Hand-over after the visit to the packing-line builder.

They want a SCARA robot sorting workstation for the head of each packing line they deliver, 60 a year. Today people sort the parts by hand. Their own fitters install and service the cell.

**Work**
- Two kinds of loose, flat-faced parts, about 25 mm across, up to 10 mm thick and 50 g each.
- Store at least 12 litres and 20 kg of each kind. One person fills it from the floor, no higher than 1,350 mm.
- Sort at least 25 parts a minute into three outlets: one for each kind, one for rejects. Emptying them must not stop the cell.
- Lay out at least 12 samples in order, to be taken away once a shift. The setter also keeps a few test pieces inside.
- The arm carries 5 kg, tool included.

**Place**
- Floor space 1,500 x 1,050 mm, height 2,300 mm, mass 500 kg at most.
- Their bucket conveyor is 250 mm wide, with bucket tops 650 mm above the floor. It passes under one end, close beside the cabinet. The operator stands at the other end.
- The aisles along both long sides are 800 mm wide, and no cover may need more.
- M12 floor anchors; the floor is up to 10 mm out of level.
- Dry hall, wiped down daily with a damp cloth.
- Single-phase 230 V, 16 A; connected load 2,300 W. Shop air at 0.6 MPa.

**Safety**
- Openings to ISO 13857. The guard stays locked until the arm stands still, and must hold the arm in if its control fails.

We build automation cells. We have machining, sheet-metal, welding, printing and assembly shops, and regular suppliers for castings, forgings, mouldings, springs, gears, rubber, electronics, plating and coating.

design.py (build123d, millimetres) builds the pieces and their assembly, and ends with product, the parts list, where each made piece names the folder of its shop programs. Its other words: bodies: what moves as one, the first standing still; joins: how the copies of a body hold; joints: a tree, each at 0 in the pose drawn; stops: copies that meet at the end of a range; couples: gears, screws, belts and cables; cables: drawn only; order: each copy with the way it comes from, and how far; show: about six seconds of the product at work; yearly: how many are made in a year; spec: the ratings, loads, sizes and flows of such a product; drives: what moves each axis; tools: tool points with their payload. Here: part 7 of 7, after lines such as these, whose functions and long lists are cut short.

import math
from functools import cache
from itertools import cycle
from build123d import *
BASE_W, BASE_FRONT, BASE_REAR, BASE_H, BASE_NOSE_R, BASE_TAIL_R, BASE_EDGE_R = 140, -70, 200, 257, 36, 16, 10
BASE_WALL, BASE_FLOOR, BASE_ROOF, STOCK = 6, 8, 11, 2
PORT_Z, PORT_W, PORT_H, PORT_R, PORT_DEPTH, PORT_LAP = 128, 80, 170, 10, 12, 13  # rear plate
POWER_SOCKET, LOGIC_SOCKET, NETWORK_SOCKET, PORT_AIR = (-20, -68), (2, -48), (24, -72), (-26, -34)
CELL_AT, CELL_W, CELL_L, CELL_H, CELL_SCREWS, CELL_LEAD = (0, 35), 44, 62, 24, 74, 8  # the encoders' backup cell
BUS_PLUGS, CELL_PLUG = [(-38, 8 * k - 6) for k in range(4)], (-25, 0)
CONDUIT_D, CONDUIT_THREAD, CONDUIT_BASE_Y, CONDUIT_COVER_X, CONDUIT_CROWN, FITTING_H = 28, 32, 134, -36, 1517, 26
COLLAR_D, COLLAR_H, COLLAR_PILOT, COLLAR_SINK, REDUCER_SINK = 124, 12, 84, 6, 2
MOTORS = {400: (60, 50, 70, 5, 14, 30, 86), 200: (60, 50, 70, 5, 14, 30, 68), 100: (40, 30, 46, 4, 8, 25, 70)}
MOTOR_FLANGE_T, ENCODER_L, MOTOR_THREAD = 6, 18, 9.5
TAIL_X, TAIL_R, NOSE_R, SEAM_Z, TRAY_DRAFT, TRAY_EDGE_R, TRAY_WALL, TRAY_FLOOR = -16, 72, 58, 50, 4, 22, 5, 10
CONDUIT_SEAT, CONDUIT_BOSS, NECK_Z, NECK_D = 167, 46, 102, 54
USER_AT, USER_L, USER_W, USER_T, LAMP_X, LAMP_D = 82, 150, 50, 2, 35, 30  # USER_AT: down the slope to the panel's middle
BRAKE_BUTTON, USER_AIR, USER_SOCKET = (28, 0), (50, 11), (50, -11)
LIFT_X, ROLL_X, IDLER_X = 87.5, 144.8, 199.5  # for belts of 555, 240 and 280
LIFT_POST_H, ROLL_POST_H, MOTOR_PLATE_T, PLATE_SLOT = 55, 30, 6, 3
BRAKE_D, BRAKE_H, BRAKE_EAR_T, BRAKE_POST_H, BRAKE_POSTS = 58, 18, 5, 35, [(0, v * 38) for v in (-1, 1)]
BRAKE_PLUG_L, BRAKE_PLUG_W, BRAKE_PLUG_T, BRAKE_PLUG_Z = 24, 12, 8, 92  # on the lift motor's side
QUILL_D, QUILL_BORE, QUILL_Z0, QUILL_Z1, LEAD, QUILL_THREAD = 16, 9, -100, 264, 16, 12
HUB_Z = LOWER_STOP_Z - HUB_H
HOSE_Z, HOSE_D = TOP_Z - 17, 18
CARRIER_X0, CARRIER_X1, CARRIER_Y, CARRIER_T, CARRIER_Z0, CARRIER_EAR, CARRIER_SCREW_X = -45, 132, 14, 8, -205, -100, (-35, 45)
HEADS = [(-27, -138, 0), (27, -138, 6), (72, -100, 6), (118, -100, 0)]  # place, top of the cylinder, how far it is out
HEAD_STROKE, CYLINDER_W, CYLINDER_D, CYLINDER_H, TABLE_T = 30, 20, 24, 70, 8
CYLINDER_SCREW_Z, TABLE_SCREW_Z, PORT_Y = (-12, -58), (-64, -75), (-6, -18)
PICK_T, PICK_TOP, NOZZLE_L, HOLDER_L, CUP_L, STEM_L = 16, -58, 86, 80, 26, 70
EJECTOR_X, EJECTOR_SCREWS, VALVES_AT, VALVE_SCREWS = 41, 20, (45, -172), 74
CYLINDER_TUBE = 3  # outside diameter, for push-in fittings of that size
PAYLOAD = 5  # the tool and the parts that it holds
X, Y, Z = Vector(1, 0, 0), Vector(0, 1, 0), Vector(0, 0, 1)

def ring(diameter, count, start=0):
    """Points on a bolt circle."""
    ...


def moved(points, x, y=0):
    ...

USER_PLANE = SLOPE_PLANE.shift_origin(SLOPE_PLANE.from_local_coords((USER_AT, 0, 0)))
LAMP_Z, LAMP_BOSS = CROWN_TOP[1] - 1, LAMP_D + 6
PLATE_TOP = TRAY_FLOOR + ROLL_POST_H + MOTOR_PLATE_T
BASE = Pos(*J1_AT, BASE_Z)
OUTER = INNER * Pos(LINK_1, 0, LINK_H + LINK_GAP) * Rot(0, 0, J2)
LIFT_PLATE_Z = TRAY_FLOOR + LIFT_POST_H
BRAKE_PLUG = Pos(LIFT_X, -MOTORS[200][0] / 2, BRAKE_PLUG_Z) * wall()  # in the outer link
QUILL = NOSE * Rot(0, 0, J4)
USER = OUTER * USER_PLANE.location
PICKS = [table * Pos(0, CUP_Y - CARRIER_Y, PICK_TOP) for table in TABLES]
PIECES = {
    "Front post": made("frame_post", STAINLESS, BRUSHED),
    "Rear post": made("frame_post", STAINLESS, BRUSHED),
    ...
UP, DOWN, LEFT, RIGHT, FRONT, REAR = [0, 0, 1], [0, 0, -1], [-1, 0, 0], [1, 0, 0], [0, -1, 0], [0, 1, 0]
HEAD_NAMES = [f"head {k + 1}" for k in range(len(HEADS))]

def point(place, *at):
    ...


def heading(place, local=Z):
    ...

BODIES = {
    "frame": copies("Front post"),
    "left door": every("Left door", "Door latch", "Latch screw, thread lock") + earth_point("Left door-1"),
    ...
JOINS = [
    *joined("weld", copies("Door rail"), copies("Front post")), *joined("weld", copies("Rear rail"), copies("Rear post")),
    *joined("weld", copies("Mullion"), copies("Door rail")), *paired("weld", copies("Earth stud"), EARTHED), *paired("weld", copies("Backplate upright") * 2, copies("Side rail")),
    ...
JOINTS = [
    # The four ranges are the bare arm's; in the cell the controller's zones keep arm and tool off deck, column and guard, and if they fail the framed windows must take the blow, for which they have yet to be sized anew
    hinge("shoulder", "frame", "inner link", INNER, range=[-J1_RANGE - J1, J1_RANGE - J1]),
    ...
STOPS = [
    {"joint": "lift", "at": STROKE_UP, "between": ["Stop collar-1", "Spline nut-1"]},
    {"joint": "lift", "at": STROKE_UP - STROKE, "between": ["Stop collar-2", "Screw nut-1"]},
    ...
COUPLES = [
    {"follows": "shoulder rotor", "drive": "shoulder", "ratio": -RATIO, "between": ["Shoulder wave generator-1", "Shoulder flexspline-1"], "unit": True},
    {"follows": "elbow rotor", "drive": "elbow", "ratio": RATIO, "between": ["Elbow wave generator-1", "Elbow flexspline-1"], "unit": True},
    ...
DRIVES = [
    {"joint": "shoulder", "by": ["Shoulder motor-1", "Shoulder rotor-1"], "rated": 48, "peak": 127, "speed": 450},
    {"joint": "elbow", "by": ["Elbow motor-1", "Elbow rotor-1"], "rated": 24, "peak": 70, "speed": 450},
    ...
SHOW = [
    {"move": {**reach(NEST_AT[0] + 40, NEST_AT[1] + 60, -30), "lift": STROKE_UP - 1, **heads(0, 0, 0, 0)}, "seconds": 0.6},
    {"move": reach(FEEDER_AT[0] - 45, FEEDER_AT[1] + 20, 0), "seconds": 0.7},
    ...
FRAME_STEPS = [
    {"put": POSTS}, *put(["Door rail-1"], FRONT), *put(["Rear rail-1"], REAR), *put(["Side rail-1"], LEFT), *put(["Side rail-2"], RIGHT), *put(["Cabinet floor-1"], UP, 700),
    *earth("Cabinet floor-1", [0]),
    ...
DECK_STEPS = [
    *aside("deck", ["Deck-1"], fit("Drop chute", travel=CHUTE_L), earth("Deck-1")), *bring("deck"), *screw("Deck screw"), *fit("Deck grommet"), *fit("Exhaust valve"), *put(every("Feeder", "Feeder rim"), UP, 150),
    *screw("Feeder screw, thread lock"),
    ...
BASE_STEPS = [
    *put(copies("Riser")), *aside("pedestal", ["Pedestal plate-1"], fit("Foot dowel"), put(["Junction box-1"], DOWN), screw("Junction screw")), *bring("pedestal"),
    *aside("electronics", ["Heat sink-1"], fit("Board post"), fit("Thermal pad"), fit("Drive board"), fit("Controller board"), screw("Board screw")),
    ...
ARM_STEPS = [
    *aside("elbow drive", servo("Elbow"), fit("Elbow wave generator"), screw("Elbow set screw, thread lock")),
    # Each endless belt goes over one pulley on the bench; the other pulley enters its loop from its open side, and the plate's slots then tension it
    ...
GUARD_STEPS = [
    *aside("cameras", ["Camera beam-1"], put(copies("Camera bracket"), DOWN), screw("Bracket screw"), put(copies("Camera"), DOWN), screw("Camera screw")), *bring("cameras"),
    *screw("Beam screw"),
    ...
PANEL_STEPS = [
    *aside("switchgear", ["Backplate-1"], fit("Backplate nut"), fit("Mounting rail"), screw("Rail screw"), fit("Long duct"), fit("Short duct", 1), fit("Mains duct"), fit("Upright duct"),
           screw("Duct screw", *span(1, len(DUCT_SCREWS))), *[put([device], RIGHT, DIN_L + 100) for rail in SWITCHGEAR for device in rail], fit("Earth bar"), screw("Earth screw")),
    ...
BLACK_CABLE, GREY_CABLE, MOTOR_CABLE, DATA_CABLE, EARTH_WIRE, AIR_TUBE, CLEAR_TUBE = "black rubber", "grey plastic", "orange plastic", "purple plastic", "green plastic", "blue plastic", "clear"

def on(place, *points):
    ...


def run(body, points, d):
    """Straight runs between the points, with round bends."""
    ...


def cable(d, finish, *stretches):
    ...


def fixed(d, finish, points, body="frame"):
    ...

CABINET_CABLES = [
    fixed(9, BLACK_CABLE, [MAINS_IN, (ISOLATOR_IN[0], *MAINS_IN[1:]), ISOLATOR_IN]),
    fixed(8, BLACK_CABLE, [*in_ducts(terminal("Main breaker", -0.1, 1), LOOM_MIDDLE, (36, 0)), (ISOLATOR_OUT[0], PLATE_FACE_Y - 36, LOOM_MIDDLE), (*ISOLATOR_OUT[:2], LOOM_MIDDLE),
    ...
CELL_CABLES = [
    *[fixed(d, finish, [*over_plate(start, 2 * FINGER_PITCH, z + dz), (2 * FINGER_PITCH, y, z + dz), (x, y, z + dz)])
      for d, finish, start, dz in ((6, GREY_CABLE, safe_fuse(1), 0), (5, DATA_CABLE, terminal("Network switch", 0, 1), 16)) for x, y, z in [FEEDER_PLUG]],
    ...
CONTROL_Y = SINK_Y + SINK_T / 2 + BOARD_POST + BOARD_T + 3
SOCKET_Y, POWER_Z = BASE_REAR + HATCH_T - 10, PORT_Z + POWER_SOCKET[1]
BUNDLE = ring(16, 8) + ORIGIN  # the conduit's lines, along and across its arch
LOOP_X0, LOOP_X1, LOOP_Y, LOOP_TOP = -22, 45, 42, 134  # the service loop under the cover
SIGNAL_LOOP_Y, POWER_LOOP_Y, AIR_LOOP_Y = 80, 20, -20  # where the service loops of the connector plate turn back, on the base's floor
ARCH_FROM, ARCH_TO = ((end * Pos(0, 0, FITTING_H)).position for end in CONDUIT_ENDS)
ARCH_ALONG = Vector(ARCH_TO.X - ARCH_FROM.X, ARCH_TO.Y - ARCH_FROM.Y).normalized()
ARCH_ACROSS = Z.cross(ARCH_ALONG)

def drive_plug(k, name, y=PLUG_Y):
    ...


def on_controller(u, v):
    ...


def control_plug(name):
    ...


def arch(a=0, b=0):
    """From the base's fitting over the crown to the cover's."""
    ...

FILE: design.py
def to_outer_link(d, finish, line, in_base, under_cover):
    """From a plug in the base through the conduit; under_cover starts with the height to which the line drops."""
    a, b = BUNDLE[line]
    x, y, _ = ARCH_ALONG * a + ARCH_ACROSS * b
    u, v, _ = Plane(OUTER).to_local_coords(ARCH_TO - ARCH_ALONG * a + ARCH_ACROSS * b)
    rise = [*in_base[:-1], (x, y + CONDUIT_BASE_Y, in_base[-1]), (x, y + CONDUIT_BASE_Y, BASE_H)]
    drop = [(u, v, CONDUIT_SEAT), (u, v, under_cover[0]), *under_cover[1:]]
    return cable(d, finish, run("frame", on(BASE, *rise), d), arch(a, b), run("outer link", on(OUTER, *drop), d))


def from_drive(k, name, y):
    x, _, z = drive_plug(k, name)
    level = 185 if z < 150 else 165
    return [drive_plug(k, name), (x, y, z), (x, y, level), level]


def from_controller(name):
    x, y, z = control_plug(name)
    over, lane = BASE_H - BASE_ROOF - 8, math.copysign(CONDUIT_THREAD / 2 + 4, x)  # between the conduit's fitting and a stop pin's boss
    return [(x, y, z), (lane, y, over), (lane, 70, over), (lane, 70, 200), 200]


def service_loop(side, z, *points):
    """One loose turn over the elbow motor, and on along one side of the link. It gives 260, so the cover clears the quill with all plugs in."""
    return [z, (LOOP_X0 + 4, side * LOOP_Y, z), (LOOP_X1, side * LOOP_Y, z), (LOOP_X1, -side * LOOP_Y, z), (LOOP_X0, -side * LOOP_Y, z), (LOOP_X0, side * (LOOP_Y + 7), z), *points]


def motor_plug(x, watts, flange, side):
    size, length = MOTORS[watts][0], MOTORS[watts][6]
    return (x + size / 2 - 7, side * 10, flange + length - ENCODER_L + 6)


def to_motor(side, z, *motor):
    plug = motor_plug(*motor, side)
    return service_loop(side, z, (plug[0], side * (LOOP_Y + 2), plug[2]), plug)


def to_brake(z, v):
    return service_loop(-1, z, *on(BRAKE_PLUG, (-BRAKE_PLUG_L - 8, v, BRAKE_PLUG_T / 2), (-BRAKE_PLUG_L / 2, v, BRAKE_PLUG_T / 2)))


def to_panel(socket, side):
    """Over the service loop and along the cover's side; it comes off with the cover."""
    low, end = (tuple(USER_PLANE.from_local_coords((*socket, z))) for z in (-28, USER_T - 10))
    return [LOOP_TOP, (0, side * 36, LOOP_TOP), (LIFT_X - 30, side * 48, LOOP_TOP), (ROLL_X, side * 50, low[2]), (low[0], side * 48, low[2]), low, end]


def over_quill(d, finish, socket, dy):
    """A loop of clear tube, or of clear-sheathed cable, from the cover's panel to the swivel on the quill: 370 long, for ends that are 246 apart at most."""
    return cable(d, finish, [["outer link", point(USER, *socket, USER_T + 8), heading(USER)], ["outer link", point(OUTER, 150, socket[1], 335), UP],
                             ["outer link", point(OUTER, 185, socket[1] / 2, 378), heading(OUTER, X)], ["quill", point(QUILL, -23, dy, QUILL_Z1 + 60), heading(QUILL, X)]])


def from_socket(finish, socket, name, z):
    """Down from the connector plate and in a loop under the heat sink, so that the plate comes 150 away with its plugs in."""
    x, level, plug = -socket[0], PORT_Z + socket[1], control_plug(name)
    return fixed(3.5, finish, on(BASE, (x, SOCKET_Y, level), (x, CONTROL_Y, level), (x, CONTROL_Y, z), (x, SIGNAL_LOOP_Y, z), (x - 30, SIGNAL_LOOP_Y, z), (x - 30, CONTROL_Y, z),
                                 (x - 30, CONTROL_Y, plug[2] - 36), (plug[0], CONTROL_Y, plug[2] - 12), plug))


VALVE_Y, VALVE_TOP = CARRIER_Y + CARRIER_T + 18, VALVES_AT[1] + 22


def valve(k, up=0):
    return (VALVES_AT[0] + 7.5 * (k - 3.5), VALVE_Y, VALVE_TOP + up)


def down_quill(d, finish, x, z, *points):
    return fixed(d, finish, on(QUILL, (x, 0, QUILL_Z1 - 8), (x, 0, z), *points), "quill")


def to_cylinder(k, n):
    """From its valve to one of a cylinder's speed controllers: round the carrier's edge, through its hole, or over its ear."""
    x, top, _ = HEADS[k]
    way, y, z = (-1, -1, 1, 1)[k], CARRIER_Y + PORT_Y[n], top + 7
    turn, rise = x + way * (29 + CYLINDER_TUBE * n), 12 + 3 * k + n
    behind = [(turn, VALVE_Y + 20, z), (turn, VALVE_Y + 20, VALVE_TOP + rise)] if k > 1 else [(turn, VALVE_Y + 20, z)]
    return fixed(CYLINDER_TUBE, CLEAR_TUBE, on(QUILL, (x + way * 16, y, z), (turn, y, z), *behind, valve(2 * k + n, rise), valve(2 * k + n)), "quill")


def to_reed(k):
    """From a cylinder's side, under the carrier, to the valve block's node."""
    x, top, _ = HEADS[k]
    way, y, under, behind = (1, -1, -1, -1)[k], CARRIER_Y - 6, CARRIER_Z0 - 9, CARRIER_Y + CARRIER_T + 5
    out = x + way * CYLINDER_W
    return fixed(2, BLACK_CABLE, on(QUILL, (x + way * CYLINDER_W / 2, y, top - 45), (out, y, top - 45), (out, y, under), (out, behind, under),
        ((10, 18, 52, 80)[k], behind, VALVES_AT[1] - 15)), "quill")


def to_cup(k):
    x, z = (-1, -1, 1, 1)[k] * EJECTOR_X + (-5, 5)[k % 2], HUB_Z + 13
    length = NOZZLE_L if k < 2 else HOLDER_L
    return cable(3, CLEAR_TUBE, [[HEAD_NAMES[k], point(PICKS[k], 0, 13, -length - 6), heading(QUILL, Y)]],
                 run("quill", on(QUILL, (HEADS[k][0] * 0.8, VALVE_Y + 26, CARRIER_Z0 + 10), (HEADS[k][0] * 0.8, VALVE_Y + 26, CARRIER_Z0 + 40), (x, VALVE_Y + 26, z), (x, 13, z)), 3))


SHOULDER_PLUG_Z = BASE_H - COLLAR_SINK - MOTORS[400][6] + 11
LIFT_FLANGE, AIR_IN_Z = LIFT_PLATE_Z + MOTOR_PLATE_T, PORT_Z + PORT_AIR[1]
ARM_CABLES = [
    cable(CONDUIT_D, "#4a4a4c plastic", arch()),
    *[fixed(3.2, BLACK_CABLE, on(BASE, (x, SOCKET_Y, POWER_Z + dz), (x, SOCKET_Y - 18 + dz / 2, POWER_Z + dz), (x, SOCKET_Y - 18 + dz / 2, 30 + dz),
                                 (x, POWER_LOOP_Y - x, 30 + dz), (-x - 10, POWER_LOOP_Y - x, 30 + dz),
                                 (u + pin, 110 - 5 * (n // 2), 30 + dz), (u + pin, 110 - 5 * (n // 2), z), (u + pin, y, z)))
      for n, (x, dz) in enumerate(moved(ring(9, 8), -POWER_SOCKET[0])) for (u, y, z), pin in [(drive_plug(n // 2, "supply"), (-3.6, 3.6)[n % 2])]],
    from_socket(BLACK_CABLE, LOGIC_SOCKET, "logic", 41), from_socket(DATA_CABLE, NETWORK_SOCKET, "network", 22),
    *[fixed(3, BLACK_CABLE, on(BASE, (x + 3 * k - 4.5, y, z), (x + 3 * k - 4.5, y + 12, z), (x + 3 * k - 4.5, y + 12, 22 - 3 * k), (plug[0], 122 - 3 * k, 22 - 3 * k),
                               (plug[0], 122 - 3 * k, plug[2]), plug))
      for k in range(4) for plug, (x, y, z) in [(drive_plug(k, "bus"), on_controller(*BUS_PLUGS[k]))]],
    *[fixed(2, BLACK_CABLE, on(BASE, (0, BASE_REAR - 2, PORT_Z + CELL_AT[1]), (0, y + 12, PORT_Z + CELL_AT[1]), (0, y + 12, PORT_Z - 30), (-x, y + 12, PORT_Z - 30),
                               (-x, y + 12, PORT_Z + 70), (x, y + 12, PORT_Z + 70), (x, y + 12, z), (x, y, z)))
      for x, y, z in [on_controller(*CELL_PLUG)]],
    *[fixed(d, finish, on(BASE, drive_plug(1, name), drive_plug(1, name, y), (x, y, SHOULDER_PLUG_Z), (x, MOTORS[400][0] / 2, SHOULDER_PLUG_Z)))
      for d, finish, name, x, y in ((6.5, MOTOR_CABLE, "motor", -4, 58), (4, DATA_CABLE, "encoder", 5, 50))],
    to_outer_link(5, MOTOR_CABLE, 0, from_drive(0, "motor", 84), to_motor(-1, 92, 0, 200, TRAY_FLOOR)),
    to_outer_link(4, DATA_CABLE, 1, from_drive(0, "encoder", 90), to_motor(1, 86, 0, 200, TRAY_FLOOR)),
    to_outer_link(5, MOTOR_CABLE, 2, from_drive(2, "motor", 84), to_motor(-1, 126, LIFT_X, 200, LIFT_FLANGE)),
    to_outer_link(4, DATA_CABLE, 5, from_drive(2, "encoder", 90), to_motor(1, 120, LIFT_X, 200, LIFT_FLANGE)),
    to_outer_link(5, MOTOR_CABLE, 4, from_drive(3, "motor", 78), to_motor(-1, 114, ROLL_X, 100, PLATE_TOP)),
    to_outer_link(4, DATA_CABLE, 6, from_drive(3, "encoder", 96), to_motor(1, 108, ROLL_X, 100, PLATE_TOP)),
    to_outer_link(3, BLACK_CABLE, 3, from_controller("brake"), to_brake(102, 3)),
    to_outer_link(3.5, BLACK_CABLE, 7, from_controller("tool"), to_panel(USER_SOCKET, -1)),
    to_outer_link(4, AIR_TUBE, 8, [(-PORT_AIR[0], SOCKET_Y, AIR_IN_Z), (-PORT_AIR[0], SOCKET_Y - 17, AIR_IN_Z), (54, SOCKET_Y - 17, 38), (54, AIR_LOOP_Y, 38), (54, AIR_LOOP_Y, 75),
                                   (54, 70, 75), (54, 70, 210), 210], to_panel(USER_AIR, 1)),
    fixed(2.5, BLACK_CABLE, on(OUTER, *[tuple(USER_PLANE.from_local_coords((*BRAKE_BUTTON, z))) for z in (USER_T - 12, -24)], (178, 36, 102), (LIFT_X - 20, 36, LOOP_TOP + 5),
                               (0, 20, LOOP_TOP + 5), (LOOP_X0 - 8, 20, LOOP_TOP + 5), (LOOP_X0 - 8, 20, 98), *to_brake(98, -3)[1:]), "outer link"),
    fixed(3, BLACK_CABLE, on(OUTER, *on(BRAKE_PLUG, (0, 0, BRAKE_PLUG_T)), (LIFT_X, -51, BRAKE_PLUG_Z), (LIFT_X, -51, TRAY_FLOOR + 6), (LIFT_X, -BRAKE_D / 2, TRAY_FLOOR + 6)),
          "outer link"),
    fixed(2.5, BLACK_CABLE, on(OUTER, (LAMP_X, 0, LAMP_Z - 12), (LAMP_X, 0, LOOP_TOP + 8), (LAMP_X, -36, LOOP_TOP + 8), (LIFT_X + 25, -36, LOOP_TOP), (190, -36, 95),
        tuple(USER_PLANE.from_local_coords((USER_SOCKET[0], USER_SOCKET[1] - 2, USER_T - 10)))), "outer link"),
    over_quill(4, CLEAR_TUBE, USER_AIR, 2), over_quill(4, CLEAR_TUBE, USER_SOCKET, -2),
    down_quill(4, CLEAR_TUBE, -2, HOSE_Z + 1, (-2, VALVE_Y - 1, HOSE_Z + 1), (-2, VALVE_Y - 1, VALVES_AT[1] - 6), (valve(0)[0] - 3, VALVE_Y - 1, VALVES_AT[1] - 6)),
    down_quill(3.5, BLACK_CABLE, 2, HOSE_Z - 3, (2, VALVE_Y + 6, HOSE_Z - 3), (-3, VALVE_Y + 6, VALVES_AT[1] + 4), (valve(0)[0] - 3, VALVE_Y + 6, VALVES_AT[1] + 4)),
    *[to_cylinder(k, n) for k in range(len(HEADS)) for n in range(2)],
    *[fixed(3, finish, on(QUILL, (VALVES_AT[0] + 15 * u + dx, VALVE_Y + 8, VALVES_AT[1] + 10), (VALVES_AT[0] + 15 * u + dx, VALVE_Y + 30, VALVES_AT[1] + 10),
        (u * EJECTOR_X + dx, VALVE_Y + 30, HUB_Z + 22),
                          (u * EJECTOR_X + dx, 13, HUB_Z + 22)), "quill") for u in (-1, 1) for dx, finish in ((-2, CLEAR_TUBE), (2, BLACK_CABLE))],
    *[lead(k) for lead in (to_cup, to_reed) for k in range(len(HEADS))],
]

product = {
    "name": "SCARA robot sorting workstation",
    "yearly": 60,
    "pieces": PIECES,
    "bodies": BODIES,
    "joins": JOINS,
    "joints": JOINTS,
    "stops": STOPS,
    "couples": COUPLES,
    "drives": DRIVES,
    "tools": [{"on": "Quill-1", "at": point(QUILL, 0, 0, QUILL_Z0), "payload_kg": PAYLOAD}],
    # Mains 230 V 16 A: cord grip, the isolator just above it on the side panel, breaker, filter, terminals, the three supplies.
    # Earth: the cord's core goes to the bar on the backplate; from there one wire each to the filter (and on to the supplies), frame, three panels, two doors, deck and guard.
    # 48 V 40 A (60 A peak): two drive supplies in parallel, two contactors in series, a breaker for each drive, the M23 socket (four branches, two returns), the drive boards;
    #   all branch wires are 2.5 mm2. The chopper after the contactors takes the braking energy. Shoulder and elbow at peak torque and full speed draw 50 A.
    #   Drive board 2 (C10): shoulder motor (11 A, 33 A peak, 1.5 mm2) and encoder. Boards 1, 3 (C6) and 4 (C4), through the conduit in 0.75 mm2: elbow, lift (6 A, 18 A peak each)
    #   and roll (3 A, 9 A peak) motors and encoders. Each board has an XT60 for its supply (60 A peak) and two Mega-Fit contacts of 23 A for each phase.
    # 24 V 20 A (14 A drawn): logic supply, fuse row; one channel each to safety relay (with the locks), PLC, switch, computer, two fans, and by the A-coded socket to the controller board.
    #   That board feeds the drives' logic over their bus, switches the status lamp, and sends 24 V and CAN by the tool socket and the quill to the valve block's node.
    # Safe 24 V, in 2.5 mm2 through the third poles of both contactors to the safe fuse row: feeder (4 A), the PLC's outputs for vibrators and air jet (4 A), dump valve (1 A), and
    #   by the A-coded socket (2 A) the lift brake (0.3 A) and the coils of the tool's valves and ejectors. The two-pole button on the cover releases the brake from the plain 24 V.
    # Backup 3.6 V: the cell on the connector plate keeps the four encoders' turn counts for two years.
    # Mastering, by hand with the windows out: the pin ties the inner link to the base, then to the outer link, then the tool plate to the outer link; last, with the roll
    #   still at its mark, the quill is raised until its lower collar meets the spline nut.
    # PLC inputs and outputs: two vibrators, air jet, bar light, level sensor, pressure switch, light tower, start button, the request to unlock.
    # Safety relay: stop button and six window switches in two channels, reset button, the contactors' and dump valve's monitors. A stop, or a request to unlock,
    #   at once drops the controller board's STOP line (the A-coded socket's fourth pole), and the drives brake the arm (up to about 0.3 s from full speed); after 0.5 s the relay drops both contactors, whatever the firmware does,
    #   which cuts the 48 V, closes the lift brake and dumps the air; only after 3 s, which must outlast the arm's longest coast (still to be measured), does it open the windows' locks.
    # Ethernet: switch to PLC, computer, feeder and the D-coded socket, and with power to the touch panel and the three cameras.
    # Air 0.5 MPa: the air unit, which drains and vents outside the cabinet; from it one unbroken tube each, behind the backplate, to the exhaust valve, the air jet,
    #   and by base union, conduit and quill to the valve block, cylinders, ejectors and cups.
    # The mains cord is drawn only up to its grip; the shop's air hose and the packing line's cables are left out
    "cables": CABINET_CABLES + CELL_CABLES + ARM_CABLES,
    "order": FRAME_STEPS + DECK_STEPS + BASE_STEPS + ARM_STEPS + GUARD_STEPS + PANEL_STEPS,
    "show": SHOW,
    "spec": {"grams": 400000, "volts": 230, "watts": 2300},
}
